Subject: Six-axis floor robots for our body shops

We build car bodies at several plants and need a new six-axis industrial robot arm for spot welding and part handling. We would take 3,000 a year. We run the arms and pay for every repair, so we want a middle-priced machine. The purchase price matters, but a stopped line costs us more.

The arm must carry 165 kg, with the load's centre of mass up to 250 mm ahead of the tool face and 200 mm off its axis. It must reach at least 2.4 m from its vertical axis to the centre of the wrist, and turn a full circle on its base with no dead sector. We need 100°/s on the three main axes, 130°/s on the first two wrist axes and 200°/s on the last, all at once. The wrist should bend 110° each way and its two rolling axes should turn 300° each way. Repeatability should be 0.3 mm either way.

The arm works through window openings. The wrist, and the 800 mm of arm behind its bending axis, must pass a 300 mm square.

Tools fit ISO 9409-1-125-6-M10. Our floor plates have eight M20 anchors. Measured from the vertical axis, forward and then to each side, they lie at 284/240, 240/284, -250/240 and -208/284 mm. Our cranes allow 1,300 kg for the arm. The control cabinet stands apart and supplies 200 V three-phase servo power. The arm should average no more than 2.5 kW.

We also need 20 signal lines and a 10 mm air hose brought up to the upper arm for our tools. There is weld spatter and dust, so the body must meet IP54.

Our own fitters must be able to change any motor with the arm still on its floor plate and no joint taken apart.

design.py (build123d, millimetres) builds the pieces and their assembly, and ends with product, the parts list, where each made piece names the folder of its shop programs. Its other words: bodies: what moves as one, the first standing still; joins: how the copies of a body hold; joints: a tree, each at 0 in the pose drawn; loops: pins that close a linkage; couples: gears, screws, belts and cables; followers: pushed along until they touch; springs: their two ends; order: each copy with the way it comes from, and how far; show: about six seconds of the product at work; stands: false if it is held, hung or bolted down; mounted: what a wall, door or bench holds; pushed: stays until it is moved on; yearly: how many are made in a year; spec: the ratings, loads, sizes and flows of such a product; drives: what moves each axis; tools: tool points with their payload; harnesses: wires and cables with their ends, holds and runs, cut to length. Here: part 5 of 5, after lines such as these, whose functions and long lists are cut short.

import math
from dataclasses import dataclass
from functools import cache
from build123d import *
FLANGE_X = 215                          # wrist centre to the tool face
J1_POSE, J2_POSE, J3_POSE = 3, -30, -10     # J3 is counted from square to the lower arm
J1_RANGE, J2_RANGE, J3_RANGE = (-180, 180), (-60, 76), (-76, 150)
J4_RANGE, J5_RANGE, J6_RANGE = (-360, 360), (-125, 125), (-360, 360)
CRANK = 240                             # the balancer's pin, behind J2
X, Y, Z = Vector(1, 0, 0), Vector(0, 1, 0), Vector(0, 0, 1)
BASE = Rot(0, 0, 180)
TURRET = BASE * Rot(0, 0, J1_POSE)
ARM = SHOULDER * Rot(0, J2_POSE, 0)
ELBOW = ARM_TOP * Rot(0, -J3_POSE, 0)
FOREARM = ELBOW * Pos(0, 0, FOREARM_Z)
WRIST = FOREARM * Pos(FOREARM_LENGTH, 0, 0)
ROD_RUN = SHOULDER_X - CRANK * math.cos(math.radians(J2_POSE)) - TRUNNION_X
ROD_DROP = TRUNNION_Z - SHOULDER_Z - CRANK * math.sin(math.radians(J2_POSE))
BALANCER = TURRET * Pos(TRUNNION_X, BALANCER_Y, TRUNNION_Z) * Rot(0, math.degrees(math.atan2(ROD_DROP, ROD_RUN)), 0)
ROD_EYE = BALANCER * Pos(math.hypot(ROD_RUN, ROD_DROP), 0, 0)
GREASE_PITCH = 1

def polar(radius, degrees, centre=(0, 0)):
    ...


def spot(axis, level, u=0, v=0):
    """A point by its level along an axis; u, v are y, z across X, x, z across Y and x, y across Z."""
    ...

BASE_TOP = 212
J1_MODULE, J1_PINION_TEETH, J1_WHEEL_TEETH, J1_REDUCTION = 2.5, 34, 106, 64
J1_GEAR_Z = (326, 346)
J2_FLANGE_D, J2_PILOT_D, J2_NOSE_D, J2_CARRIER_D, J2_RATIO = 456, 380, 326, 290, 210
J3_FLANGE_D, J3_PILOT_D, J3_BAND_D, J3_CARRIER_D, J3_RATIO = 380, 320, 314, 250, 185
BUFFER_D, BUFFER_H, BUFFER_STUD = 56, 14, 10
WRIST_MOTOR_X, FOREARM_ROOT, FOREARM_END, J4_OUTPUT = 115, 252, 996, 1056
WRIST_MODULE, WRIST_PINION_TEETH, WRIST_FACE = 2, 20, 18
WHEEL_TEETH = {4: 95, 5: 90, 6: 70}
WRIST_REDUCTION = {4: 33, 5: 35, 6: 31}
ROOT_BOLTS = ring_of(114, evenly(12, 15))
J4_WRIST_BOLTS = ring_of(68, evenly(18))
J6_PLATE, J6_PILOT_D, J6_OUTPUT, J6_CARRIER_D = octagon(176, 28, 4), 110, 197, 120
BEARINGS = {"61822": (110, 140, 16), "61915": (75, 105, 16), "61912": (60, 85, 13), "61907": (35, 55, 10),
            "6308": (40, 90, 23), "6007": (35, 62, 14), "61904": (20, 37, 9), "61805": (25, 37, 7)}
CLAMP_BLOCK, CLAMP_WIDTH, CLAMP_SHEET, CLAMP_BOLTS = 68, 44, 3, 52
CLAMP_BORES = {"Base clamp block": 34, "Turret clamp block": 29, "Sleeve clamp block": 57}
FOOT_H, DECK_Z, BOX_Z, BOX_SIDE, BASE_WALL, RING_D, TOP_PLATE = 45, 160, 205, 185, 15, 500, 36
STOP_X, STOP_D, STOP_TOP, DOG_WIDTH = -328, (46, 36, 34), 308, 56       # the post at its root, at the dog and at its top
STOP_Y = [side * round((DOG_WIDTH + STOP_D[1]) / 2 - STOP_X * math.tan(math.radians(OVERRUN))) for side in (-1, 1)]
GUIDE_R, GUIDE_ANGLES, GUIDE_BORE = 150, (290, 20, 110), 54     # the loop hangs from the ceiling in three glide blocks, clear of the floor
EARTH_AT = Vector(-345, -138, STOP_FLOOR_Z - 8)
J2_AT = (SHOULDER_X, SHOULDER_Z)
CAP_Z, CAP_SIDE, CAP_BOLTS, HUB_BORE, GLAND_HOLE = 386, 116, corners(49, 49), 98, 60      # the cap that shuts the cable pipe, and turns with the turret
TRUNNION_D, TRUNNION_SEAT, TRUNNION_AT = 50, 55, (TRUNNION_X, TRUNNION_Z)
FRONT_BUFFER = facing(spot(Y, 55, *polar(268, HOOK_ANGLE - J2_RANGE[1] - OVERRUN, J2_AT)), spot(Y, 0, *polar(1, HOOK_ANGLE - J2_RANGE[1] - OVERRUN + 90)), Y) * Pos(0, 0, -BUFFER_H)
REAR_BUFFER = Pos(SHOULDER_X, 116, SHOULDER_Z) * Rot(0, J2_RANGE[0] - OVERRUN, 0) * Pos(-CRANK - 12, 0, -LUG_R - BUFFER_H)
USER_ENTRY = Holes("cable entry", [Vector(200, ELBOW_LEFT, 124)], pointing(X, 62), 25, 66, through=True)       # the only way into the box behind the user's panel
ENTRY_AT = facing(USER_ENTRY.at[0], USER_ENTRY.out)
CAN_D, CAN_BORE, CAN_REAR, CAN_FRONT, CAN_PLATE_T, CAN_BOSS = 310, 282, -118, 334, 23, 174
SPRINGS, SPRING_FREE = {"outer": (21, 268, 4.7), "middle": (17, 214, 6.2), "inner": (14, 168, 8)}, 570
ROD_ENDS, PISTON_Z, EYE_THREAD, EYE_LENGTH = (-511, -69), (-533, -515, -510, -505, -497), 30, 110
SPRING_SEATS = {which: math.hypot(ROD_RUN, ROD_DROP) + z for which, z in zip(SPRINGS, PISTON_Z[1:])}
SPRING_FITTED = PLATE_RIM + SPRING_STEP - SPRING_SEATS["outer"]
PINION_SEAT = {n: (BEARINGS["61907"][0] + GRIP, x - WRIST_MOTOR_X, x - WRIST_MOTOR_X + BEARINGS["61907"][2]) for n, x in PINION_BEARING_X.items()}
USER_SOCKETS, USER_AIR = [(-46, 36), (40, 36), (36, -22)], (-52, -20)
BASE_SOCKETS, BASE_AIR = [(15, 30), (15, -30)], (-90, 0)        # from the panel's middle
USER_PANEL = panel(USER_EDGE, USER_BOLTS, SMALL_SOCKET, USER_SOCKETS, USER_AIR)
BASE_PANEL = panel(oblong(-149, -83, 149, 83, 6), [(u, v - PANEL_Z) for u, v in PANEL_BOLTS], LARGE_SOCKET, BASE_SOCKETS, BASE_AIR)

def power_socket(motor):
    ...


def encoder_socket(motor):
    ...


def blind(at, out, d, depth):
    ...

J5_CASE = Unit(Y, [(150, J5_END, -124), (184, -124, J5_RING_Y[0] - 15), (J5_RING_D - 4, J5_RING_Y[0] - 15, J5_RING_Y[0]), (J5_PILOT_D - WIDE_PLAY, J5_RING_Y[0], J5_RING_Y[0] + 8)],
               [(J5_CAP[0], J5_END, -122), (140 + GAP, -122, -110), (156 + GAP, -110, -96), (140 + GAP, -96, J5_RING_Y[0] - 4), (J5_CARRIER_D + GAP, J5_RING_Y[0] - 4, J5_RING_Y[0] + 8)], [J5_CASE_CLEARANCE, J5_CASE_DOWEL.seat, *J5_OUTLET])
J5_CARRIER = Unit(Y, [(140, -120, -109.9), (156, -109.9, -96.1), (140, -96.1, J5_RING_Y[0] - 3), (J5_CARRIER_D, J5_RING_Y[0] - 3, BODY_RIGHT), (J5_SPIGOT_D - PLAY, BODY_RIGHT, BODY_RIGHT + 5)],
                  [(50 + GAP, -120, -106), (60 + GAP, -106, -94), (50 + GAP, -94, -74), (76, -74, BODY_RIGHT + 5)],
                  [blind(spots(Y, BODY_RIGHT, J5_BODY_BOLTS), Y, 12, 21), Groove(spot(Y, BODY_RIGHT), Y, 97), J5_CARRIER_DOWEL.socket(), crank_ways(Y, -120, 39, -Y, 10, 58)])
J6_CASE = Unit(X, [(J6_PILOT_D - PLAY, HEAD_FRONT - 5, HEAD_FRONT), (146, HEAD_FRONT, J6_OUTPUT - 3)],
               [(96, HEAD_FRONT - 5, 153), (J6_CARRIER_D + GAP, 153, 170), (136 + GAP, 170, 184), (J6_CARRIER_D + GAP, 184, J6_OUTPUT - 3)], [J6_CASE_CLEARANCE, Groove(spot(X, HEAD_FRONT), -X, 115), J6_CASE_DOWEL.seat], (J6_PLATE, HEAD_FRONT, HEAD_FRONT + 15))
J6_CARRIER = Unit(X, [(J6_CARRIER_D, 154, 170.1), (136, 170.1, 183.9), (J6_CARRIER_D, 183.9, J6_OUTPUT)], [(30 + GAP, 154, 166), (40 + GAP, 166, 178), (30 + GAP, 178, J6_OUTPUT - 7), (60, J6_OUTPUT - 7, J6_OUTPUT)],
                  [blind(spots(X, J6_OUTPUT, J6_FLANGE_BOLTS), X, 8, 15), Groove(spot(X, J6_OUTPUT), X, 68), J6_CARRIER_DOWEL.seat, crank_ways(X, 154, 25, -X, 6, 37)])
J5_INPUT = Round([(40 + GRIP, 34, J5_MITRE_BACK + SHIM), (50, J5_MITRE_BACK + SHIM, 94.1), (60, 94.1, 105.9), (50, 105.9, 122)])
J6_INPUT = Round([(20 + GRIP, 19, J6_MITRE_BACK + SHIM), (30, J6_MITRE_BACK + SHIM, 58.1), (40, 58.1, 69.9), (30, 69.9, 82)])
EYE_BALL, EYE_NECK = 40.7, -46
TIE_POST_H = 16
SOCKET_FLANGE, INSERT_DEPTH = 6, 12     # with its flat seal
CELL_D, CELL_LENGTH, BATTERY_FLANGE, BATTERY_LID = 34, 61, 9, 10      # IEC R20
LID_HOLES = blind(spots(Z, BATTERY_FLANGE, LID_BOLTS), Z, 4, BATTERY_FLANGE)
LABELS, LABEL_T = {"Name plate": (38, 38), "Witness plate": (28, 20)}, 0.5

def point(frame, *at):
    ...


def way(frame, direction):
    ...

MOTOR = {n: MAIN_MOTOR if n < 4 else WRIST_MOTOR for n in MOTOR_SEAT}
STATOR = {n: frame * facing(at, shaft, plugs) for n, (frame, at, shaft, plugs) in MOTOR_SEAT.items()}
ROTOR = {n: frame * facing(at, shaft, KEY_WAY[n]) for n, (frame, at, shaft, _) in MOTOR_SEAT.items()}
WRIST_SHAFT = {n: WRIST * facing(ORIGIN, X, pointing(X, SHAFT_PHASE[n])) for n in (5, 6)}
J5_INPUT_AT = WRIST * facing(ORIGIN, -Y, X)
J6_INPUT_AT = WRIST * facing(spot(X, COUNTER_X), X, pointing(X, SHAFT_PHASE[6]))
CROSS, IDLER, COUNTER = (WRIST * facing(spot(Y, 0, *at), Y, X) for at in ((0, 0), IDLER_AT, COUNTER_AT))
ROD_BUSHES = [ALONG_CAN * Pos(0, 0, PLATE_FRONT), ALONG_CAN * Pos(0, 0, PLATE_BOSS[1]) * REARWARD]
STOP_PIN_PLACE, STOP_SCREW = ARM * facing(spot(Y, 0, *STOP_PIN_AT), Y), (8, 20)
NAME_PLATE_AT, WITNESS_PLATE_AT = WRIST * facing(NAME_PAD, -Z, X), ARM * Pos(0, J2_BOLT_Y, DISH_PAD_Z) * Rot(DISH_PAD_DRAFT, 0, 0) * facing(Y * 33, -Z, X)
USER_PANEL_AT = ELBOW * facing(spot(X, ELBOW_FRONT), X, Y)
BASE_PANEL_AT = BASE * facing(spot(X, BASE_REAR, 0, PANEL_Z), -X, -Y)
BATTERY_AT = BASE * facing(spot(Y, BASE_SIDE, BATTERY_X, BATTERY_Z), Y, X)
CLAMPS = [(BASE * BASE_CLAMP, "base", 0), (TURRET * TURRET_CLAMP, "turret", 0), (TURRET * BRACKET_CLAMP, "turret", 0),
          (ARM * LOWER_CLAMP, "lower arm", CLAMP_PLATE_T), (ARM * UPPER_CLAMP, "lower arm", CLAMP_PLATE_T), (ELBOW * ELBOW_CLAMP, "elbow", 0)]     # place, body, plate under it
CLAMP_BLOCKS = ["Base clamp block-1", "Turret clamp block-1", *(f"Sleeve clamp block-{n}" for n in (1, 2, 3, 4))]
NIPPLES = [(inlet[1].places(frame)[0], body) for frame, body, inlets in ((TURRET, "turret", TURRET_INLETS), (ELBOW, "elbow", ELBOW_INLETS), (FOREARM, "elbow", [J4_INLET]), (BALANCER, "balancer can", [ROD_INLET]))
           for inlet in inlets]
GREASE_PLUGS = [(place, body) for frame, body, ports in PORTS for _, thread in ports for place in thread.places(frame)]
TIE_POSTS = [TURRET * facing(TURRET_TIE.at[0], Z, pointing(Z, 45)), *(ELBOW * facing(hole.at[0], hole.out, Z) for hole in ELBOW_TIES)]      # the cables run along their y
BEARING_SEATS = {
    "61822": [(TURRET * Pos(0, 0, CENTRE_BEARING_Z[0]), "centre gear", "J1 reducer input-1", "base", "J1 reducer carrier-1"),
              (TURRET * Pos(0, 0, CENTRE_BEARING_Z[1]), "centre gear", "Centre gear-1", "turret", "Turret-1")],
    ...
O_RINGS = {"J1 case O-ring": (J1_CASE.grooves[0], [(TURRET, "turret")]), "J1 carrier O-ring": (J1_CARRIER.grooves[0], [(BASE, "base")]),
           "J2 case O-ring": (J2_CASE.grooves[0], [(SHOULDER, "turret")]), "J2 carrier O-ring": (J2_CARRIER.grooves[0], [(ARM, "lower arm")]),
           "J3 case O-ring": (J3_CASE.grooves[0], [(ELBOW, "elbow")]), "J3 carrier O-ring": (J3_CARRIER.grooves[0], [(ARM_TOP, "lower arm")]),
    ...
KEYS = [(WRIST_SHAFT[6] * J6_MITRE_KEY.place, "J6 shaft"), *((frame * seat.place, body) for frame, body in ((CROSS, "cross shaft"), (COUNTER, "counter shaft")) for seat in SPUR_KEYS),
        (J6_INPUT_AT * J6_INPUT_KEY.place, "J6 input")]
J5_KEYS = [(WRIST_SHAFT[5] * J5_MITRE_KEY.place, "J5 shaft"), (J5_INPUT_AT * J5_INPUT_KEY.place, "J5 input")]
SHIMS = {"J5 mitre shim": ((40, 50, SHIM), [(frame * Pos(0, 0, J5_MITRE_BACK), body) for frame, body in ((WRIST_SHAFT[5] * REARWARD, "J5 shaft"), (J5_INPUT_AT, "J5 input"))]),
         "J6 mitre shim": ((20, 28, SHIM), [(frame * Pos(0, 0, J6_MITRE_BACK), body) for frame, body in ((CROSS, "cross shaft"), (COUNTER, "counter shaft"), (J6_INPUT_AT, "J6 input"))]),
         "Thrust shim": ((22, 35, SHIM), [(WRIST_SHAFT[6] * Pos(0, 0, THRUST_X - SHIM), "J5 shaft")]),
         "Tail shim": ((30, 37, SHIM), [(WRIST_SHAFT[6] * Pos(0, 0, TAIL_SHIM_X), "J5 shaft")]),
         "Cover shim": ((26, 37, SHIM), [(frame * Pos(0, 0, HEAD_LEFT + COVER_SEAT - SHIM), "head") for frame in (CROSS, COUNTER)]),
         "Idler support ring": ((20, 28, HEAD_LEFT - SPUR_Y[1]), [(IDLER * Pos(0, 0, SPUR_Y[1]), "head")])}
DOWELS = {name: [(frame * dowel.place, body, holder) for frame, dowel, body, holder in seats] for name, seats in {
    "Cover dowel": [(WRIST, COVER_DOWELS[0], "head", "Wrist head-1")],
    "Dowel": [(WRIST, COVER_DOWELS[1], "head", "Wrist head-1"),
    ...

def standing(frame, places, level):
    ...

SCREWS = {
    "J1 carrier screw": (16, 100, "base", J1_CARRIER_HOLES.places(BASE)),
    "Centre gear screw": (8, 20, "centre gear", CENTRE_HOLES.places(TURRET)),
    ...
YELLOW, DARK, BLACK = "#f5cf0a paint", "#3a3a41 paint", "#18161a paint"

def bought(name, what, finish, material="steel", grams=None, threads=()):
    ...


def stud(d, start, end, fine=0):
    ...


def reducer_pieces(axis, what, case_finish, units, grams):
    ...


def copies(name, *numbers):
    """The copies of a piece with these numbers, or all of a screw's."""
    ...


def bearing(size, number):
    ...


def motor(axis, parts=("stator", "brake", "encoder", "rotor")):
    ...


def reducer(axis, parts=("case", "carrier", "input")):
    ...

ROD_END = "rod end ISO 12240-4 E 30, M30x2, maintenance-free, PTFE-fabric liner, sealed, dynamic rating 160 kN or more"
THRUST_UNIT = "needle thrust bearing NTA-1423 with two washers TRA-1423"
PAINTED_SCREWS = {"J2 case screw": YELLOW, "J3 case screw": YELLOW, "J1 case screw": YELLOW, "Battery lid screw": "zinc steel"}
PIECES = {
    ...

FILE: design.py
    **reducer_pieces(5, f"cycloidal reducer {WRIST_REDUCTION[5]}:1, 1200 N m, with main bearings", "blackened steel", (J5_CASE, J5_CARRIER, J5_INPUT), (6000, 6800, 1200)),
    **reducer_pieces(6, f"cycloidal reducer {WRIST_REDUCTION[6]}:1, 700 N m, with main bearings", "blackened steel", (J6_CASE, J6_CARRIER, J6_INPUT), (3600, 3500, 350)),
    **bought("J5 mitre gear", "ground mitre gear module 3, 25 teeth, carburised", "steel"), **bought("J6 mitre gear", "ground mitre gear module 2.5, 20 teeth, carburised", "steel"),
    **{name: piece for size, (d, outside, width) in BEARINGS.items() for ring in ("inner", "outer") for name, piece in bought(f"Bearing {size} {ring} ring", f"ball bearing {size}-2RS C3 {d}x{outside}x{width}", "steel").items()},
    **{name: {"bought": f"ORING {groove.bore}x{groove.cord}", "finish": "black rubber", "material": "rubber NBR"} for name, (groove, _) in O_RINGS.items()},
    **{name: {"bought": f"ISO4762 M{d}x{length}", "finish": PAINTED_SCREWS.get(name, "blackened steel")} for name, (d, length, _, _) in SCREWS.items()},
    **bought("Pipe seal", "radial shaft seal 90x110x12 NBR", "black rubber", "rubber NBR"), **bought("Cross shaft seal", "radial shaft seal 40x62x7 NBR", "black rubber", "rubber NBR"),
    **bought("J4 shaft seal", "radial shaft seal 60x80x8 NBR", "black rubber", "rubber NBR"), **bought("Rod wiper", "double-lip rod wiper 45x55x7 NBR, steel cased", "black rubber", "rubber NBR"),
    **bought("J5 end cap", "sealing end cap VK 52x7 NBR, steel cored", "black rubber", "rubber NBR"),
    **bought("Needle bearing", "drawn cup needle bearing HK 2220 22x28x20", "steel"), **bought("Thrust bearing cage", THRUST_UNIT, "steel"), **bought("Thrust bearing washer", THRUST_UNIT, "steel"),
    **{name: piece for shim, (size, _) in SHIMS.items() for name, piece in bought(shim, "shim washer " + "x".join(f"{value:g}" for value in size), "steel").items()},
    **bought("Cover seal", "O-ring NBR, bore 140, cord 2, laid in an oblong groove", "black rubber", "rubber NBR"),
    **bought("Rod end", ROD_END, "blackened steel", threads=stud(EYE_THREAD, [-EYE_LENGTH, 0, 0], [EYE_NECK, 0, 0])), **bought("Rod end ball", ROD_END, "steel"),
    **bought("Rod end nut", "thin hexagon nut ISO 8675 M30x2", "blackened steel", threads=blind([Z * 15], Z, EYE_THREAD, 15).threads()),
    "Bracket clamp nut": {"bought": "ISO7040 M6", "finish": "zinc steel"}, "Forearm washer": {"bought": "ISO7089 M12", "finish": YELLOW},
    **bought("Buffer", f"polyurethane buffer {BUFFER_D} x {BUFFER_H}, 95 Shore A, stud M{BUFFER_STUD}", "black rubber", "TPU", threads=stud(BUFFER_STUD, [0, 0, 0], [0, 0, -BUFFER_H])),
    "Stop pin screw": {"bought": "ISO4026 M{}x{}".format(*STOP_SCREW), "finish": "blackened steel"},
    **bought("Zero post", "hexagon spacer bolt 17 x 98, M12", "#5a5a60 paint", threads=stud(12, [0, 0, 0], [0, 0, -14])),
    **bought("Grease nipple", "grease nipple DIN 71412 M10x1 with dust cap", "blackened steel", threads=stud(10, [0, 0, 0], [0, 0, -5.5], GREASE_PITCH)),
    **{name: piece for plug in ("Grease plug", "Deck plug") for name, piece in bought(plug, "taper plug DIN 906 M10x1", "blackened steel", threads=stud(10, [0, 0, 0], [0, 0, -8], GREASE_PITCH)).items()},
    **bought("Pipe gland", f"split multi-cable sealing grommet for a {GLAND_HOLE} hole, IP54", "black rubber", "rubber NBR"),
    **bought("User gland", f"split multi-cable sealing grommet for a {USER_ENTRY.d} hole, IP54", "black rubber", "rubber NBR"),
    **bought("Glide block", f"split polyamide glide block, bore {GUIDE_BORE}", "black plastic", "PA6"),
    **bought("Tie post", "cable tie post, stud M6", "black plastic", "PA6", threads=stud(6, [0, 0, 0], [0, 0, -8])),
    **bought("Can plug", "rubber blanking plug for a 70 hole", "black rubber", "rubber NBR"), **bought("Pipe grommet", "rubber end grommet for a 78 bore", "black rubber", "rubber NBR"),
    **{name: piece for label, size in LABELS.items() for name, piece in bought(label, "self-adhesive anodised aluminium label {} x {}".format(*size), "#55555c paint", "aluminium").items()},
    **bought("End washer", "shaft end washer 9 x 46 x 4", "blackened steel"),
    **bought("Key", "parallel key DIN 6885 A 6x6x16", "steel"), **bought("J5 mitre key", "parallel key DIN 6885-3 A 12x6x22", "steel"),
    "Cover dowel": {"bought": "ISO2338 6x16"},
    **bought("Dowel", "diamond locating pin 6 p6 x 16, hardened and ground", "steel"), **bought("Link dowel", "diamond locating pin 10 p6 x 24, hardened and ground", "steel"),
    **{name: {"bought": f"split rubber block, bore {bore}", "finish": "black rubber", "material": "rubber NBR"} for name, bore in CLAMP_BORES.items()},
    **bought("User socket", "heavy-duty socket, size 6B, 24 poles, bulkhead housing with cap", "#6c757b paint", "aluminium", 220),
    **bought("Base socket", "heavy-duty socket, size 24B, six insert modules of 10 to 40 A, bulkhead housing with cap", "#6c757b paint", "aluminium", 430),
    **bought("Air coupling", "flanged quick coupling for 10 mm hose", "nickel", "brass", 90),
    **bought("Battery box", "panel battery case for four R20 cells, 6 V, with 0.5 A fuse", "#4a4a50 plastic", "ABS", 160, LID_HOLES.threads()), **bought("Battery lid", "lid of the battery case, with contacts and seal", "black plastic", "ABS", 60),
    **bought("Cell", "alkaline cell LR20 (D) 1.5 V", "zinc steel", "steel", 140)}

FIXED = ("stator", "brake", "encoder")
SPRING_COPIES = [f"{which.title()} spring-1" for which in SPRINGS]
ROOT_WASHERS = copies("Forearm washer", *range(1, len(ROOT_BOLTS) + 1))
BODIES = {
    "base": ["Base-1", "J1 reducer carrier-1"],
    "stop post": ["Stop post-1"],
    "turret": ["Turret-1", "J1 reducer case-1", "J2 reducer case-1", *motor(1, FIXED), *motor(2, FIXED), "Pipe seal-2", *copies("Buffer", 1, 2), *copies("Trunnion pin", 1, 2), "Turret bracket-1",
               "Tie post-1", *copies("Bracket clamp nut", 1, 2), "Pipe cap-1", "Pipe gland-1"],
    "centre gear": ["Centre gear-1", "J1 reducer input-1"],
    "J1 rotor": [*motor(1, ["rotor"]), "J1 pinion-1", "End washer-1"],
    **{f"J{n} rotor": [*motor(n, ["rotor"]), f"J{n} reducer input-1" if n < 4 else f"J{n} pinion-1"] for n in (2, 3, 4, 5, 6)},
    "lower arm": ["Lower arm-1", "J2 reducer carrier-1", "J3 reducer carrier-1", "Rod pin-1", "End washer-2", "Rod end ball-1", "Arm cover-1", *copies("Clamp plate", 1, 2), "Stop pin-1", "Stop sleeve-1", "Stop pin screw-1", "Witness plate-1"],
    "balancer can": ["Balancer can-1", "Balancer plate-1", *copies("Rod bush", 1, 2), *copies("Rod wiper", 1, 2), "Can plug-1", *copies("Trunnion bush", 1, 2)],
    "balancer rod": ["Balancer rod-1", "Piston-1", "Rod end-1", "Rod end nut-1", *SPRING_COPIES],
    "elbow": ["Elbow housing-1", "Forearm-1", "J3 reducer case-1", "J4 reducer case-1", *(part for n in (3, 4, 5, 6) for part in motor(n, FIXED)),
              "Elbow bracket-1", "Side cover-1", "User panel-1", *copies("User socket", 1, 2, 3), "Air coupling-2", "User gasket-1", "User gland-1", "J4 shaft seal-1", *copies("Tie post", 2, 3), *ROOT_WASHERS],
    "J4 shaft": ["J4 wheel-1", "J4 shaft-1", "J4 reducer input-1"],
    "J5 shaft": ["J5 wheel-1", "J5 shaft-1", "J5 steady ring-1", "J5 pinion shaft-1", "Bearing sleeve-1", "J5 mitre gear-1", "Needle bearing-1", "Thrust bearing cage-1"],
    "J6 shaft": ["J6 wheel-1", "J6 shaft-1", "J6 steady ring-1", "J6 pinion shaft-1", "J6 mitre gear-1", "Thrust bearing washer-1"],
    "wrist": ["Wrist body-1", "J4 reducer carrier-1", "J5 reducer carrier-1", "Bearing spacer-1", "Cross shaft seal-1", "Name plate-1"],
    "J5 input": ["J5 reducer input-1", "J5 mitre gear-2"],
    "head": ["Wrist head-1", "Head cover-1", "Cover seal-1", "J5 reducer case-1", "J5 end cap-1", "J6 reducer case-1", "Idler pin-1", "Cross shaft seal-2"],
    "cross shaft": ["Spur shaft-1", "Spur gear-1", "J6 mitre gear-2"],
    "idler": ["Idler gear-1"],
    "counter shaft": ["Spur shaft-2", "Spur gear-2", "J6 mitre gear-3"],
    "J6 input": ["J6 reducer input-1", "J6 mitre gear-4"],
    "flange": ["Tool flange-1", "J6 reducer carrier-1"]}
for name, (_, _, body, _) in SCREWS.items():
    BODIES[body] += copies(name)
for name, seats in (*((name, seats) for name, (_, seats) in {**O_RINGS, **SHIMS}.items()), *DOWELS.items(), ("Key", KEYS), ("J5 mitre key", J5_KEYS), ("Grease nipple", NIPPLES), ("Grease plug", GREASE_PLUGS)):
    for number, (_, body, *_) in enumerate(seats, 1):
        BODIES[body].append(f"{name}-{number}")
for number, (_, body, _) in enumerate(CLAMPS, 1):
    BODIES[body] += [f"Clamp strap-{number}", CLAMP_BLOCKS[number - 1]]

JOINS = [[a, b, "press"] for a, b in (
    ("Cable pipe-1", "Base-1"), ("Pipe seal-1", "J1 reducer carrier-1"), ("Pipe seal-2", "Turret-1"),
    ("Cross shaft seal-1", "Wrist body-1"), ("Cross shaft seal-2", "Wrist head-1"), ("J4 shaft seal-1", "Forearm-1"), ("J5 end cap-1", "J5 reducer case-1"),
    ("Pipe grommet-1", "Cable pipe-1"), ("Pipe gland-1", "Pipe cap-1"), ("User gland-1", "Elbow housing-1"), ("Stop sleeve-1", "Stop pin-1"),
    ("Trunnion bush-1", "Balancer can-1"), ("Trunnion bush-2", "Balancer can-1"),
    ("Rod bush-1", "Balancer plate-1"), ("Rod bush-2", "Balancer plate-1"), ("Rod wiper-1", "Rod bush-1"), ("Rod wiper-2", "Rod bush-2"), ("Can plug-1", "Balancer can-1"),
    ("J4 shaft-1", "J4 wheel-1"), ("J5 shaft-1", "J5 wheel-1"), ("J6 shaft-1", "J6 wheel-1"), ("J5 steady ring-1", "J5 shaft-1"), ("J6 steady ring-1", "J6 shaft-1"),
    ("J5 mitre gear-1", "J5 pinion shaft-1"), ("J5 mitre gear-2", "J5 reducer input-1"), ("J6 mitre gear-1", "J6 pinion shaft-1"),
    ("J6 mitre gear-2", "Spur shaft-1"), ("J6 mitre gear-3", "Spur shaft-2"), ("J6 mitre gear-4", "J6 reducer input-1"),
    ("Spur gear-1", "Spur shaft-1"), ("Spur gear-2", "Spur shaft-2"), ("Idler pin-1", "Wrist head-1"), ("Needle bearing-1", "J5 pinion shaft-1"))]
JOINS += [[a, b, "glue"] for a, b in (("Stop pad-1", "Base-1"), ("Stop pad-2", "Base-1"), ("Name plate-1", "Wrist body-1"), ("Witness plate-1", "Lower arm-1"))]
JOINS += [[f"{name}-{number}", holder, "press"] for name, seats in DOWELS.items() for number, (_, _, holder) in enumerate(seats, 1)]
for size, seats in BEARING_SEATS.items():
    for number, (_, inner_body, shaft, outer_body, housing) in enumerate(seats, 1):
        inner, outer = bearing(size, number)
        BODIES[inner_body].append(inner)
        BODIES[outer_body].append(outer)
        JOINS.append([outer, housing, "press"] if outer_body == "idler" else [inner, shaft, "press"])


def hinge(name, on_body, moves, frame, axis, limits=None, pose=0):
    return {"name": name, "type": "hinge", "on": on_body, "moves": moves, "at": point(frame), "axis": way(frame, axis), **({"range": [limit - pose for limit in limits]} if limits else {})}


def rod_travel(j2):
    """How far the balancer's rod is drawn out from where it stands, with the lower arm at this angle."""
    pin = polar(CRANK, 180 - j2, J2_AT)
    return round(math.dist(pin, TRUNNION_AT) - math.hypot(ROD_RUN, ROD_DROP), 1)


# J1 and J2 meet their stops about 2.5 degrees beyond the controller's limits, and J3 6 degrees
# The controller also narrows J3's range with the angle of J2, where the forearm would meet the turret or the floor
JOINTS = [
    hinge("J1", "base", "turret", TURRET, Z, J1_RANGE, J1_POSE), hinge("J2", "turret", "lower arm", ARM, Y, J2_RANGE, J2_POSE), hinge("J3", "lower arm", "elbow", ELBOW, -Y, J3_RANGE, J3_POSE),
    hinge("J4", "elbow", "wrist", FOREARM * Pos(J4_OUTPUT, 0, 0), X, J4_RANGE), hinge("J5", "wrist", "head", WRIST, -Y, J5_RANGE), hinge("J6", "head", "flange", WRIST * Pos(J6_OUTPUT, 0, 0), X, J6_RANGE),
    hinge("centre gear", "turret", "centre gear", TURRET * Pos(0, 0, J1_GEAR_Z[0]), Z),
    *(hinge(f"J{n} rotor", "turret" if n < 3 else "elbow", f"J{n} rotor", ROTOR[n], Z) for n in ROTOR),
    hinge("J4 shaft", "elbow", "J4 shaft", FOREARM * Pos(FOREARM_ROOT, 0, 0), X), hinge("J5 shaft", "wrist", "J5 shaft", WRIST, -X), hinge("J6 shaft", "wrist", "J6 shaft", WRIST, -X),
    hinge("J5 input", "wrist", "J5 input", J5_INPUT_AT, Z), hinge("cross shaft", "wrist", "cross shaft", CROSS, Z), hinge("idler", "head", "idler", IDLER, Z),
    hinge("counter shaft", "head", "counter shaft", COUNTER, Z), hinge("J6 input", "head", "J6 input", J6_INPUT_AT, Z),
    hinge("trunnion", "turret", "balancer can", BALANCER, Y),
    {"name": "J1 stop", "type": "slide", "on": "base", "moves": "stop post", "at": point(BASE, STOP_X, STOP_Y[0], BOX_Z), "axis": way(BASE, Y), "range": [0, STOP_Y[1] - STOP_Y[0]]},
    {"name": "balancer stroke", "type": "slide", "on": "balancer can", "moves": "balancer rod", "at": point(BALANCER, CAN_FRONT, 0, 0), "axis": way(BALANCER, X), "range": [rod_travel(-2.5) - 1, rod_travel(J2_RANGE[1]) + 1]}]


def couple(follows, drive, ratio, follower, driver, **more):
    return {"follows": follows, "drive": drive, "ratio": ratio, "between": [follower, driver], **more}


# Each couple names one joint. The wrist is a differential: J4 also turns the motors of J5 and J6, and J5 that of J6, which the controller allows for
COUPLES = [
    couple("centre gear", "J1", -J1_REDUCTION, "J1 reducer input-1", "J1 reducer carrier-1", unit=True),
    couple("J1 rotor", "centre gear", J1_WHEEL_TEETH / J1_PINION_TEETH, "J1 pinion-1", "Centre gear-1"),
    couple("J2 rotor", "J2", J2_RATIO, "J2 reducer input-1", "J2 reducer carrier-1", unit=True),
    couple("J3 rotor", "J3", J3_RATIO, "J3 reducer input-1", "J3 reducer carrier-1", unit=True),
    couple("J4 shaft", "J4", WRIST_REDUCTION[4], "J4 reducer input-1", "J4 reducer carrier-1", unit=True),
    couple("J4 rotor", "J4 shaft", -WHEEL_TEETH[4] / WRIST_PINION_TEETH, "J4 pinion-1", "J4 wheel-1"),
    couple("J5 input", "J5", WRIST_REDUCTION[5], "J5 reducer input-1", "J5 reducer case-1", unit=True),
    couple("J5 shaft", "J5 input", -1, "J5 mitre gear-1", "J5 mitre gear-2"),
    couple("J5 rotor", "J5 shaft", WHEEL_TEETH[5] / WRIST_PINION_TEETH, "J5 pinion-1", "J5 wheel-1"),
    couple("J6 input", "J6", WRIST_REDUCTION[6], "J6 reducer input-1", "J6 reducer carrier-1", unit=True),
    couple("counter shaft", "J6 input", -1, "J6 mitre gear-3", "J6 mitre gear-4"),
    couple("idler", "counter shaft", -1, "Idler gear-1", "Spur gear-2"),
    couple("cross shaft", "idler", -1, "Spur gear-1", "Idler gear-1"),
    couple("J6 shaft", "cross shaft", -1, "J6 mitre gear-1", "J6 mitre gear-2"),
    couple("J6 rotor", "J6 shaft", WHEEL_TEETH[6] / WRIST_PINION_TEETH, "J6 pinion-1", "J6 wheel-1")]


# ---------------------------------------------------------------- order of assembly
def put(what, frame=None, direction=None, travel=None, **more):
    step = {"put": [what] if isinstance(what, str) else what, **more}
    return {**step, "from": way(frame, direction), "travel": travel} if frame is not None else step


def screw_in(name, *numbers, reach=2):
    _, length, _, places = SCREWS[name]
    return put(copies(name, *numbers), places[numbers[0] - 1 if numbers else 0], Z, length + reach)


def key_in(number):
    return put(f"Key-{number}", KEYS[number - 1][0], Z, 10)


def dowel_in(name, number):
    return put(f"{name}-{number}", DOWELS[name][number - 1][0], Z, 14)


def group(name, *parts):
    return {"group": name, "steps": list(parts)}


def clamp_on(number, screw, *numbers):
    place = CLAMPS[number - 1][0]
    return [put(CLAMP_BLOCKS[number - 1], place, Z, 10), put(f"Clamp strap-{number}", place, Z, 72), screw_in(screw, *numbers)]


def motor_on(axis, gear, *screw_numbers):
    """A motor gets its pinion and its O-ring on the bench, and goes in with them."""
    size, number = "Main" if axis < 4 else "Wrist", (axis - 1) % 3 + 1
    washer = [put("End washer-1", ROTOR[1], Z, 10)] if axis == 1 else []
    carried = [group(f"J{axis} pinion", put(gear), put(bearing("61907", axis - 1), ROTOR[axis], -Z, 60))] if axis in PINION_SEAT else []
    return [*carried, group(f"J{axis} motor", put(motor(axis)), put(f"@J{axis} pinion" if carried else gear, ROTOR[axis], Z, 70), *washer, screw_in(f"J{axis} {'input' if axis in (2, 3) else 'pinion'} screw"), put(f"{size} motor O-ring-{number}", ROTOR[axis], Z, 150)),
            put(f"@J{axis} motor", ROTOR[axis], -Z, 160), screw_in(f"J{axis} motor screw") if axis < 4 else screw_in("Wrist motor screw", *screw_numbers)]


def spur_shaft(number, frame):
    return [group(f"spur shaft {number}", put(f"Spur shaft-{number}"), put(bearing("6007", number), frame, -Z, 40), put(f"J6 mitre shim-{number}", frame, -Z, 26), key_in(2 * number),
                  put(f"J6 mitre gear-{number + 1}", frame, -Z, 26)),
            put(f"@spur shaft {number}", frame, Z, 80)]


ORDER = [
    put("Base-1"), put("Cable pipe-1", BASE, Z, 40), put("Pipe grommet-1", BASE, -Z, 20), *clamp_on(1, "Base clamp screw"), screw_in("Earth screw"),
    put(copies("Glide block", 1, 2, 3), BASE, -Z, 10), put(copies("Clamp strap", 7, 8, 9), BASE, -Z, 72), screw_in("Guide screw"), put(copies("Deck plug", 1, 2, 3, 4), BASE, Z, 10),
    put("Bottom plate-1", BASE, -Z, 20), screw_in("Bottom plate screw"), put(copies("Stop pad", 1, 2), BASE, Z, 25), put("Stop post-1", BASE, Z, 25), put("Stop plate-1", BASE, Z, 110), screw_in("Stop plate screw"),
    group("base panel", put("Base panel-1"), put([*copies("Base socket", 1, 2), "Air coupling-1"], BASE_PANEL_AT, Z, 20), screw_in("Base socket screw")),
    put("J1 carrier O-ring-1", BASE, Z, 190),
    group("J1 reducer", put(reducer(1, ("case", "carrier"))), put("Pipe seal-1", BASE, -Z, 20), put(bearing("61822", 1), BASE, Z, 20), put("J1 reducer input-1", BASE, Z, 70),
          dowel_in("Link dowel", 1), dowel_in("Link dowel", 2)),
    put("@J1 reducer", BASE, Z, 190), screw_in("J1 carrier screw"),
    put("Centre gear-1", BASE, Z, 70), screw_in("Centre gear screw"), put(bearing("61822", 2), BASE, Z, 45), put("J1 case O-ring-1", BASE, Z, 110),
    group("turret", put("Turret-1"), put("Pipe seal-2", BASE, -Z, 100)), put("@turret", BASE, Z, 130), screw_in("J1 case screw", reach=130),
    put("Buffer-1", TURRET * FRONT_BUFFER, Z, 20), put("Buffer-2", TURRET * REAR_BUFFER, Z, 20), put("Zero post-1", BASE, Z, 20),
    put("Pipe cap O-ring-1", BASE, Z, 10), group("pipe cap", put("Pipe cap-1"), put("Pipe gland-1", BASE, -Z, 12)), put("@pipe cap", BASE, Z, 30), screw_in("Pipe cap screw"),
    put("Tie post-1", BASE, Z, 12), *clamp_on(2, "Turret clamp screw"),
    *motor_on(1, "J1 pinion-1"),
    put("J2 case O-ring-1", TURRET, Y, 60), group("J2 reducer", put(reducer(2, ("case", "carrier"))), dowel_in("Link dowel", 3), dowel_in("Link dowel", 4)),
    put("@J2 reducer", TURRET, Y, 60), screw_in("J2 case screw"), put("J2 carrier O-ring-1", TURRET, Y, 20),
    put("Lower arm-1", TURRET, Y, 90), screw_in("J2 arm screw"), *motor_on(2, "J2 reducer input-1"),
    group("J3 stop", put("Stop pin-1"), put("Stop sleeve-1", ARM, -Y, 30)), put("@J3 stop", ARM, -Y, 90), put("Stop pin screw-1", ARM, -X, 60),
    group("balancer rod", put("Balancer rod-1"), put("Piston-1", BALANCER, -X, 20), screw_in("Piston screw")),
    group("balancer plate", put("Balancer plate-1"), *(put(f"{name}-{number}", place, Z, 30) for number, place in enumerate(ROD_BUSHES, 1) for name in ("Rod bush", "Rod wiper"))),
    group("rod end", put(["Rod end-1", "Rod end ball-1"]), put("Rod end nut-1", BALANCER, -X, 65)),
    group("balancer", put("Balancer can-1"), put("Trunnion bush-1", BALANCER, Y, 30), put("Trunnion bush-2", BALANCER, -Y, 30), put("Can plug-1", BALANCER, -X, 20),
          put("@balancer rod", BALANCER, X, 400), put(SPRING_COPIES, BALANCER, X, 460), put("@balancer plate", BALANCER, X, 220), screw_in("Balancer plate screw"),
          put("@rod end", BALANCER, X, 50)),
    put("@balancer", path=[way(TURRET, move) for move in (-X * 60 + Z * 20, Z * 120 - X * 120, -X * 300 + Z * 200)]),
    put("Trunnion pin-1", TURRET, Y, 55), screw_in("Trunnion screw", 1, 2, 3, 4), put("Trunnion pin-2", TURRET, -Y, 55), screw_in("Trunnion screw", 5, 6, 7, 8),
    put("Rod pin-1", TURRET, Y, 75), put("End washer-2", path=[way(ARM, move) for move in (-Y * 3, -X * 45, -Y * 420)]), screw_in("Rod pin screw"),
    group("J3 reducer", put(reducer(3, ("case", "carrier"))), dowel_in("Link dowel", 5), dowel_in("Link dowel", 6)),
    group("elbow", put("Elbow housing-1"), dowel_in("Link dowel", 7), put("J3 case O-ring-1", ELBOW, Y, 20), put("@J3 reducer", ELBOW, Y, 30), screw_in("J3 case screw"), put("J3 carrier O-ring-1", ELBOW, Y, 20)),
    put("@elbow", ELBOW, -Y, 45), screw_in("J3 arm screw"), *motor_on(3, "J3 reducer input-1"),
    group("J6 shaft", put("J6 shaft-1"), put("J6 steady ring-1", ELBOW, X, 65), put("J6 wheel-1", ELBOW, -X, 50), put(bearing("61907", 1), ELBOW, -X, 15), put(bearing("61907", 2), ELBOW, X, 880)),
    put("@J6 shaft", ELBOW, X, 120),
    group("J5 shaft", put("J5 shaft-1"), put("J5 steady ring-1", ELBOW, X, 55), put("J5 wheel-1", ELBOW, -X, 30), put(bearing("61912", 1), ELBOW, X, 870)), put("@J5 shaft", ELBOW, X, 880),
    group("J4 shaft", put("J4 shaft-1"), put("J4 wheel-1", ELBOW, -X, 55), put(bearing("61915", 1), ELBOW, X, 780)), put("@J4 shaft", ELBOW, X, 870),
    group("forearm", put("Forearm-1"), put("Forearm O-ring-1", ELBOW, -X, 15)), put("@forearm", ELBOW, X, 820), put("J4 shaft seal-1", ELBOW, X, 90),
    *(put(washer, path=[way(ELBOW, X * 5), way(ELBOW, spot(X, 0, *at))]) for washer, at in zip(ROOT_WASHERS, ROOT_BOLTS)), screw_in("Forearm screw"),
    *motor_on(4, "J4 pinion-1", 1, 2, 3, 4), *motor_on(5, "J5 pinion-1", 5, 6, 7, 8), *motor_on(6, "J6 pinion-1", 9, 10, 11, 12),
    put("J4 case O-ring-1", ELBOW, X, 70), group("J4 reducer", put(reducer(4)), dowel_in("Dowel", 2), dowel_in("Dowel", 3)),
    put("@J4 reducer", ELBOW, X, 90), screw_in("J4 case screw"), put("J4 carrier O-ring-1", ELBOW, X, 20),
    group("J6 pinion shaft", put("J6 pinion shaft-1"), put(bearing("61805", 1), WRIST, X, 220)),
    group("pinion shafts", put("J5 pinion shaft-1"), put(bearing("6308", 1), WRIST, X, 185), put("Bearing sleeve-1", WRIST, X, 160), put("Bearing spacer-1", WRIST, X, 160), put(bearing("6308", 2), WRIST, X, 60),
          put("J5 mitre shim-1", WRIST, X, 35), put("J5 mitre key-1", J5_KEYS[0][0], Z, 10), put("Needle bearing-1", WRIST, X, 30), put("J5 mitre gear-1", WRIST, X, 60),
          put("Tail shim-1", WRIST, -X, 50), put("@J6 pinion shaft", WRIST, -X, 260), put("Thrust shim-1", WRIST, X, 30), put(["Thrust bearing cage-1", "Thrust bearing washer-1"], WRIST, X, 30),
          put("Key-1", path=[way(WRIST_SHAFT[6], move) for move in (X * 5, Z * 25)]), put("J6 mitre gear-1", WRIST, X, 26)),
    group("J5 reducer", put(reducer(5)), put("J5 mitre shim-2", WRIST, Y, 45), put("J5 mitre key-2", path=[way(J5_INPUT_AT, move) for move in (X * 5, -Z * 45)]),
          put("J5 mitre gear-2", WRIST, Y, 45), put("J5 carrier O-ring-1", WRIST, Y, 35), dowel_in("Dowel", 4), put("J5 end cap-1", WRIST, -Y, 12)),
    group("J6 reducer", put(reducer(6)), put("J6 mitre shim-3", WRIST, -X, 26), put("Key-6", path=[way(J6_INPUT_AT, move) for move in (X * 5, -Z * 25)]),
          put("J6 mitre gear-4", WRIST, -X, 26), put("J6 case O-ring-1", WRIST, -X, 35), dowel_in("Dowel", 6), dowel_in("Dowel", 7),
          put("J6 carrier O-ring-1", WRIST, X, 10), put("Tool flange-1", WRIST, X, 14), screw_in("Flange screw")),
    group("wrist head", put("Wrist head-1"), put("Idler pin-1", WRIST, Y, 35), dowel_in("Cover dowel", 1), dowel_in("Dowel", 1)),
    group("idler", put("Idler gear-1"), put(bearing("61904", 3), WRIST, -Y, 12), put(bearing("61904", 4), WRIST, Y, 12)),
    group("head cover", put("Head cover-1"), put(copies("Cover shim", 1, 2), WRIST, -Y, 12), put("Cover seal-1", WRIST, -Y, 10)),
    group("wrist", put("Wrist body-1"), put("@pinion shafts", WRIST, -X, 215), put("@wrist head", WRIST, X, 200), dowel_in("Dowel", 5), put("@J5 reducer", WRIST, -Y, 70), screw_in("J5 case screw"), screw_in("J5 carrier screw"),
          *spur_shaft(1, CROSS), put("Cross shaft seal-1", WRIST, Y, 55), put("Cross shaft seal-2", WRIST, Y, 45), *spur_shaft(2, COUNTER),
          *(put(f"Key-{number}", path=[way(WRIST, move) for move in (X * 4, Y * 35)]) for number in (3, 5)), put(copies("Spur gear", 1, 2), WRIST, Y, 35), put("@idler", WRIST, Y, 35), put("Idler support ring-1", WRIST, Y, 15),
          put(bearing("61904", 1), WRIST, Y, 12), put(bearing("61904", 2), WRIST, Y, 12), put("@head cover", WRIST, Y, 20), screw_in("Head cover screw"), put("@J6 reducer", WRIST, X, 30), screw_in("J6 case screw")),
    put("@wrist", WRIST, X, 60),
    *(put(f"Wrist screw-{number}", path=[way(WRIST, X * 52), way(WRIST, spot(X, 0, *at))]) for number, at in enumerate(J4_WRIST_BOLTS, 1)),
    put(copies("Clamp plate", 1, 2), ARM, Y, 10), screw_in("Clamp plate screw"), put("Elbow bracket-1", ELBOW, Y, 10), screw_in("Elbow bracket screw"),
    put("Tie post-2", ELBOW, -Y, 12), put("Tie post-3", ELBOW, Y, 12), put("User gland-1", ELBOW * ENTRY_AT, Z, 22),
    group("turret bracket", put("Turret bracket-1"), *clamp_on(3, "Bracket clamp screw"), put(copies("Bracket clamp nut", 1, 2), TURRET, Y, 12)), put("@turret bracket", TURRET, Y, 110), screw_in("Turret bracket screw"),
    *clamp_on(4, "Arm clamp screw", 1, 2), *clamp_on(5, "Arm clamp screw", 3, 4), *clamp_on(6, "Elbow clamp screw"),
    *(put(f"Grease nipple-{number}", place, Z, 12) for number, (place, _) in enumerate(NIPPLES, 1)),
    *(put(f"Grease plug-{number}", place, Z, 10) for number, (place, _) in enumerate(GREASE_PLUGS, 1)),
    put("Battery gasket-1", BASE, Y, 10), put("Base gasket-1", BASE, -X, 10), put("User gasket-1", ELBOW, X, 10), put("Battery box-1", BASE, Y, 70), screw_in("Battery box screw"),
    group("user panel", put("User panel-1"), put([*copies("User socket", 1, 2, 3), "Air coupling-2"], USER_PANEL_AT, Z, 20), screw_in("User socket screw")),
    put("@user panel", USER_PANEL_AT, Z, 20), screw_in("User panel screw"), put("@base panel", BASE_PANEL_AT, Z, 20), screw_in("Base panel screw"),
    put("Arm cover-1", ARM, Y, 10), screw_in("Arm cover screw"), put("Side cover-1", ELBOW, Y, 10), screw_in("Side cover screw"),
    put(copies("Cell", 1, 2, 3, 4), BASE, Y, 66), put("Battery lid-1", BASE, Y, 10), screw_in("Battery lid screw"),
    put("Name plate-1", NAME_PLATE_AT, Z, 10), put("Witness plate-1", path=[way(WITNESS_PLATE_AT, Z * 3), way(ARM, Y * 60)])]

# ---------------------------------------------------------------- wiring
# The cabinet is left out; all its lines end at the two sockets and the air coupling of the base's panel.
#   Servo power  six-axis amplifier, 200 V three-phase, 0.83 N m an ampere: 36 A rms (90 A peak) to each of J1-J3 on 10 mm2, 14.5 A rms (36 A peak) to each of J4-J6 on 2.5 mm2;
#                power socket, loose PTFE cores, which bear the twist of J1. Outside the base they lie in a closed sleeve or conduit all the way:
#                the branches are moulded Y pieces, and each conduit is screwed into its plug by a sealed adapter in place of the cable gland
#   Brakes       amplifier's brake outputs, 90 V DC, 0.5 A each, spring-applied; two cores to each motor's power plug. The stop circuit in the cabinet drops both rails
#   Encoders     amplifier's 5 V, 0.3 A each on a heavier pair, with two serial pairs; signal socket, one screened cable an encoder
#   Back-up      four cells in the base, 6 V, fused at 0.5 A, drawing under 1 mA; spliced in the base to the fourth pair of each encoder's cable
#   User lines   24 V, 0.5 A a pair, and shop air at 5 bar; signal socket and coupling to the panel on the elbow
#   Earth        power socket to the base's earth screw, and a core of the phases' size to each motor
def via(frame, *points):
    return [point(frame, *at) for at in points]


def grid(rows, columns, pitch):
    return {str(column * rows + row + 1): ((column - (columns - 1) / 2) * pitch[0], (row - (rows - 1) / 2) * pitch[1]) for column in range(columns) for row in range(rows)}


def socket_end(copy, place, pins, **rating):
    return {"on": copy, "by": "spring", "at": point(place, 0, 0, -INSERT_DEPTH), "out": way(place, -Z), "pins": {pin: point(place, *at, -INSERT_DEPTH) for pin, at in pins.items()}, **rating}


# The six modules of the power socket: three with 3 x 40 A and 4 x 10 A for the main motors and all brakes, one with 3 x 40 A for their earths, two with 6 x 16 A for the wrist; and the frame's earth
MODULE_PITCH, CONTACT_PITCH = 14.6, 10
POWER_PINS = {"PE": (3.3 * MODULE_PITCH, 0)}
for row in range(3):
    module, across = (row - 2.5) * MODULE_PITCH, (row - 1) * CONTACT_PITCH
    POWER_PINS |= {f"{phase}{row + 1}": (module - 2, (k - 1) * CONTACT_PITCH) for k, phase in enumerate("UVW")} | {f"PE{row + 1}": (0.5 * MODULE_PITCH, across)}
    POWER_PINS |= {f"{pole}{axis}": (module + 4.5, side * v) for axis, side in ((row + 1, -1), (row + 4, 1)) for pole, v in (("BP", 4), ("BN", 12))}
    POWER_PINS |= {f"{core}{row + 4}": ((1.25 + k / 2) * MODULE_PITCH, across) for k, core in enumerate(("U", "V", "W", "PE"))}


def motor_ends(axis, leaves=None):
    """Keyed plugs on the stator and on the encoder; angled, if the cable leaves them another way."""
    stator, _, encoder, _ = motor(axis)
    return {f"{kind}{axis}": {"on": copy, "by": plug, "at": point(STATOR[axis], *mouth), "out": way(STATOR[axis], X), "keyed": f"coded insert J{axis}", **({"exit": leaves} if leaves else {})}
            for kind, copy, plug, mouth in (("power", stator, f"M{MOTOR[axis].socket} 6", power_socket(MOTOR[axis])), ("encoder", encoder, "M17 8", encoder_socket(MOTOR[axis])))}


def motor_wires(axis):
    """In the order of the plug's 5 + PE insert, whose third contact is the leading earth."""
    section, amps = (10, 36) if axis < 4 else (2.5, 14.5)
    cores = [("U", section, "brown", amps), ("V", section, "black", amps), ("PE", section, "green-yellow", 0), ("BP", 0.75, "white", 0.5), ("BN", 0.75, "blue", 0.5), ("W", section, "grey", amps)]
    return [[core if core == "PE" else f"J{axis} {core}", f"power.{core}{axis}", f"power{axis}.{pin}", f"{size} mm2 PTFE {colour}", load] for pin, (core, size, colour, load) in enumerate(cores, 1)]


ENCODER_CORES = [("5V", "red", 0.3), ("0V", "black", 0.3), ("SD+", "green", 0.02), ("SD-", "yellow", 0.02), ("REQ+", "grey", 0.02), ("REQ-", "pink", 0.02)]
BACKUP_CORES = [("6V", "white", 0.01), ("0VB", "brown", 0.01)]
ENCODER_CABLE_D, SUPPLY_CORE, SIGNAL_CORE = 6.8, 0.5, 0.14      # across the jacket; mm2 of the 5 V pair, and of the other three


def encoder_cores(axis):
    cores = [(f"J{axis} {net}", colour, load) for net, colour, load in ENCODER_CORES] + BACKUP_CORES
    return [(net, SUPPLY_CORE if k < 2 else SIGNAL_CORE, colour, load) for k, (net, colour, load) in enumerate(cores)]


def encoder_cable(axis):
    """One round jacket, from behind the base's panel into the plug."""
    return {"kind": f"8x{SIGNAL_CORE} screened robot cable", "d": ENCODER_CABLE_D, "from": "jackets", "to": f"encoder{axis}",
            "cores": [[net, str(8 * (axis - 1) + pin), str(pin), f"{colour} {size} mm2", load] for pin, (net, size, colour, load) in enumerate(encoder_cores(axis), 1)]}


def encoder_tails(axis):
    """Its stripped cores: three pairs to the signal socket, and the fourth to the splices."""
    goals = [*(f"signal.{6 * (axis - 1) + pin}" for pin in range(1, 7)), *(f"{net}.1" for net, _, _ in BACKUP_CORES)]
    return [[net, goal, f"jackets.{8 * (axis - 1) + pin}", f"{size} mm2 {colour}", load] for pin, (goal, (net, size, colour, load)) in enumerate(zip(goals, encoder_cores(axis)), 1)]


def user_cable(number):
    colours = ("white", "brown", "green", "yellow", "grey", "pink", "blue", "red")
    return {"kind": "8x0.25 screened robot cable", "from": "signal", "to": f"user{number}",
            "cores": [[f"User {number} line {pin}", str(28 + 8 * number + pin), str(pin), colour, 0.5] for pin, colour in enumerate(colours, 1)]}


def breakout(frame, at, along):
    return {"at": point(frame, *at), "along": way(frame, Vector(*along).normalized())}


BASE_SOCKETS_AT, USER_SOCKETS_AT = standing(BASE_PANEL_AT, BASE_SOCKETS, BASE_PANEL.thickness), standing(USER_PANEL_AT, USER_SOCKETS, USER_PANEL.thickness)
AIR_AT = [BASE_PANEL_AT * Pos(*BASE_AIR, BASE_PANEL.thickness), USER_PANEL_AT * Pos(*USER_AIR, USER_PANEL.thickness)]
SLEEVE, TRUNK = "grey conduit 44", "sleeve"        # the trunks that bend tightly have a closed sleeve of silicone on glass braid, which bears weld spatter
MOTOR_CONDUIT = {axis: "conduit 14" if axis < 4 else "conduit 10" for axis in MOTOR}
TIE_LIFT = (10.5, 9.5, 12)       # half of the trunk on each post
GUIDE_Z = BASE_TOP - TOP_PLATE - CLAMP_BLOCK / 2
J1_LOOP = [(185, 235, 120), *((GUIDE_R, angle, GUIDE_Z) for angle in range(GUIDE_ANGLES[0], GUIDE_ANGLES[-1] + 361, 30)), (140, 165, 110), (95, 215, 75), (45, 255, 95), (0, 0, 200), (0, 0, 300)]      # radius, angle, height

HARNESSES = [{
    "name": "Arm", "after": "Battery box screw-1",
    "ends": {"power": socket_end("Base socket-1", BASE_SOCKETS_AT[0], POWER_PINS, amps=40, mm2=10), "signal": socket_end("Base socket-2", BASE_SOCKETS_AT[1], grid(6, 12, (7.3, 4.5))),
             **{f"user{n}": socket_end(f"User socket-{n}", place, grid(2, 4, (9, 12))) for n, place in enumerate(USER_SOCKETS_AT, 1)},
             **{f"air{n}": {"on": f"Air coupling-{n}", "by": "fitting", "at": point(place, 0, 0, -INSERT_DEPTH), "out": way(place, -Z)} for n, place in enumerate(AIR_AT, 1)},
             "earth": {"on": "Earth screw-1", "by": "ring M6", "at": point(BASE, *EARTH_AT), "out": way(BASE, X), "row": way(BASE, -Z)},
             "battery": {"on": "Battery box-1", "by": "lead", "at": point(BATTERY_AT, 0, 0, -CELL_LENGTH), "out": way(BATTERY_AT, -Z), "row": way(BATTERY_AT, X), "pitch": 6},
             "jackets": {"by": "strip", **breakout(BASE, (-340, -15, 86), (1, -0.2, 0.2))},
             "6V": {"by": "splice", **breakout(BASE, (-350, 40, 70), (0, -1, 0))}, "0VB": {"by": "splice", **breakout(BASE, (-350, 70, 70), (0, -1, 0))},
             **motor_ends(1), **motor_ends(2, way(TURRET, -X)), **motor_ends(3, way(ELBOW, Z)), **motor_ends(4, way(ELBOW, -X)), **motor_ends(5, way(ELBOW, X)), **motor_ends(6, way(ELBOW, X))},
    "holds": {**{f"clamp{n}": {"by": CLAMP_BLOCKS[n - 1], "at": point(place, 0, 0, CLAMP_BLOCK / 2), "along": way(place, Y)} for n, (place, _, _) in enumerate(CLAMPS, 1)},
              **{f"tie{n}": {"tie": f"Tie post-{n}", "at": point(place, 0, 0, TIE_POST_H + lift), "along": way(place, Y)} for n, (place, lift) in enumerate(zip(TIE_POSTS, TIE_LIFT), 1)},
              "pipe": {"by": "Pipe gland-1", **breakout(TURRET, (0, 0, CAP_Z - 6), Z)}, "entry": {"by": "User gland-1", **breakout(ELBOW * ENTRY_AT, (0, 0, -7), Z)},
              "panel": breakout(BASE, (-290, -40, 106), (1, -0.55, 0)), "elbow": breakout(ELBOW, (200, 145, 252), (0.3, -0.1, -1)), "collar": breakout(ELBOW * ENTRY_AT, (0, 0, 30), Z),
              "motors": breakout(ELBOW, (82, 97, 194), (-1, -0.7, 0.2)), "rear": breakout(ELBOW, (-130, 75, 200), (-1, -0.2, -0.2))},
    "runs": [{"via": ["power", 135, "panel"], "cover": "ties"}, {"via": ["signal", 70, "jackets", 61, "panel"], "cover": "ties"}, ["air1", 195, "panel"], ["earth", 190, "power"],
             ["battery", 380, *via(BASE, (-150, 190, 90), (-260, 130, 80)), "0VB", 32, "6V", 70, "jackets"], ["panel", 97, "clamp1"],
             # the loop turns about its own line in the glide blocks, so that the twist of J1 spreads over all of it, at 130 degrees a metre
             {"via": ["clamp1", 1400, *via(BASE, *((*polar(r, angle), z) for r, angle, z in J1_LOOP)), "pipe"], "cover": "sleeve"},
             {"via": ["pipe", 215, *via(TURRET, (15, 55, 450)), "clamp2", 210, "clamp3"], "cover": "dark blue sleeve"},
             {"via": ["pipe", 260, *via(TURRET, (45, -45, 465)), "tie1"], "cover": TRUNK}, {"via": ["tie1", 270, *via(TURRET, (185, -180, 480)), "power1"], "cover": MOTOR_CONDUIT[1]},
             ["tie1", 440, *via(TURRET, (190, -205, 520), (130, -175, 630)), "encoder1"], {"via": ["tie1", 245, "power2"], "cover": MOTOR_CONDUIT[2]}, ["tie1", 300, "encoder2"],
             {"via": ["clamp3", 595, *via(TURRET, (245, 284, 502), (303, 293, 601), (299, 304, 716), (248, 313, 821)), "clamp4"], "cover": SLEEVE},
             {"via": ["clamp4", 620, *via(ARM, (0, 262, 420), (0, 250, 530), (0, 262, 640), (0, 305, 760)), "clamp5"], "cover": SLEEVE},
             {"via": ["clamp5", 870, *via(ARM, (-75, 345, 1019), (-111, 335, 1146), (-85, 305, 1256), (-20, 250, 1345), (70, 185, 1385)), "clamp6", 110, "elbow"], "cover": SLEEVE},
             {"via": ["elbow", 106, "collar"], "cover": "grey conduit 23"}, ["collar", 37, "entry"], ["user1", 210, "entry"], ["user2", 135, "entry"], ["user3", 185, "entry"], ["air2", 245, "entry"],
             {"via": ["elbow", 98, "tie3", 80, "motors"], "cover": TRUNK}, {"via": ["motors", 130, "power5"], "cover": MOTOR_CONDUIT[5]}, ["motors", 212, "encoder5"],
             {"via": ["motors", 104, "power6"], "cover": MOTOR_CONDUIT[6]}, ["motors", 196, "encoder6"],
             {"via": ["motors", 78, "tie2", 146, "rear"], "cover": TRUNK}, {"via": ["rear", 230, "power3"], "cover": MOTOR_CONDUIT[3]}, ["rear", 320, "encoder3"],
             {"via": ["rear", 510, *via(ELBOW, (-210, -60, 230), (-120, -235, 310)), "power4"], "cover": MOTOR_CONDUIT[4]}, ["rear", 365, *via(ELBOW, (-210, -70, 250)), "encoder4"]],
    "wires": [["PE", "power.PE", "earth.1", "10 mm2 green-yellow"], *(wire for axis in MOTOR for wire in motor_wires(axis) + encoder_tails(axis)),
              *([net, f"battery.{pin}", f"{net}.1", f"AWG24 {colour} flex", 0.01] for pin, (net, colour) in enumerate((("6V", "red"), ("0VB", "black")), 1))],
    "cables": [*(encoder_cable(axis) for axis in MOTOR), *(user_cable(n) for n in (1, 2, 3)), {"kind": "PU hose 10x6.5", "d": 10, "from": "air1", "to": "air2"}]}]


# Rated and peak torque at the joint in N m (motor x ratio x efficiency, or the reducer's rating if that is less), and degrees a second
RATINGS = {1: (4800, 12000, 110), 2: (5000, 12500, 110), 3: (4400, 11000, 110), 4: (1200, 3000, 150), 5: (1200, 3000, 150), 6: (700, 1750, 220)}
COUPLED_WITH = {5: "J4", 6: "J5"}       # the motor of J6 turns with J4 as well

product = {
    "name": "Six-axis industrial robot arm, 165 kg payload",
    "yearly": 3000,
    "pieces": PIECES, "bodies": BODIES, "joins": JOINS, "joints": JOINTS, "couples": COUPLES,
    "loops": [{"between": ["balancer rod", "lower arm"], "at": point(ROD_EYE), "axis": way(ARM, Y)}],
    "springs": [{"copy": spring, "from": ["balancer rod", point(BALANCER, seat, 0, 0)], "to": ["balancer can", point(BALANCER, seat + SPRING_FITTED, 0, 0)]}
                for spring, seat in zip(SPRING_COPIES, SPRING_SEATS.values())],
    "followers": [{"joint": "J1 stop", "between": ["Stop post-1", "Turret-1"], "pushed": True}],
    "drives": [{"joint": f"J{n}", "by": motor(n, ("stator", "rotor")), "rated": rated, "peak": peak, "speed": speed, "brake": True, **({"with": COUPLED_WITH[n]} if n in COUPLED_WITH else {})}
               for n, (rated, peak, speed) in RATINGS.items()],
    "tools": [{"on": "Tool flange-1", "at": point(WRIST, FLANGE_X, 0, 0), "payload_kg": 165}],
    "harnesses": HARNESSES,
    "order": ORDER,
    "show": [{"move": {"J1": -55, "J2": 55, "J3": -5, "J5": -60}, "seconds": 1.6}, {"move": {"J1": -55, "J2": 78, "J3": 12, "J5": -45, "J6": 90}, "seconds": 1},
             {"move": {"J1": -40, "J2": 35, "J3": 5, "J4": 60, "J5": -70}, "seconds": 1}, {"move": {"J1": 65, "J2": 62, "J3": 35, "J4": -90, "J5": 75, "J6": -180}, "seconds": 1.8},
             {"move": {"J1": 0, "J2": 0, "J3": 0, "J4": 0, "J5": 0, "J6": 0}, "seconds": 1.6}],
    "stands": False, "mounted": ["Base-1"],
    "spec": {"grams": 1170000, "volts": 200, "watts": 2500, "ip": 54, "mates": [["Tool flange-1", "PCD 125"]]}}
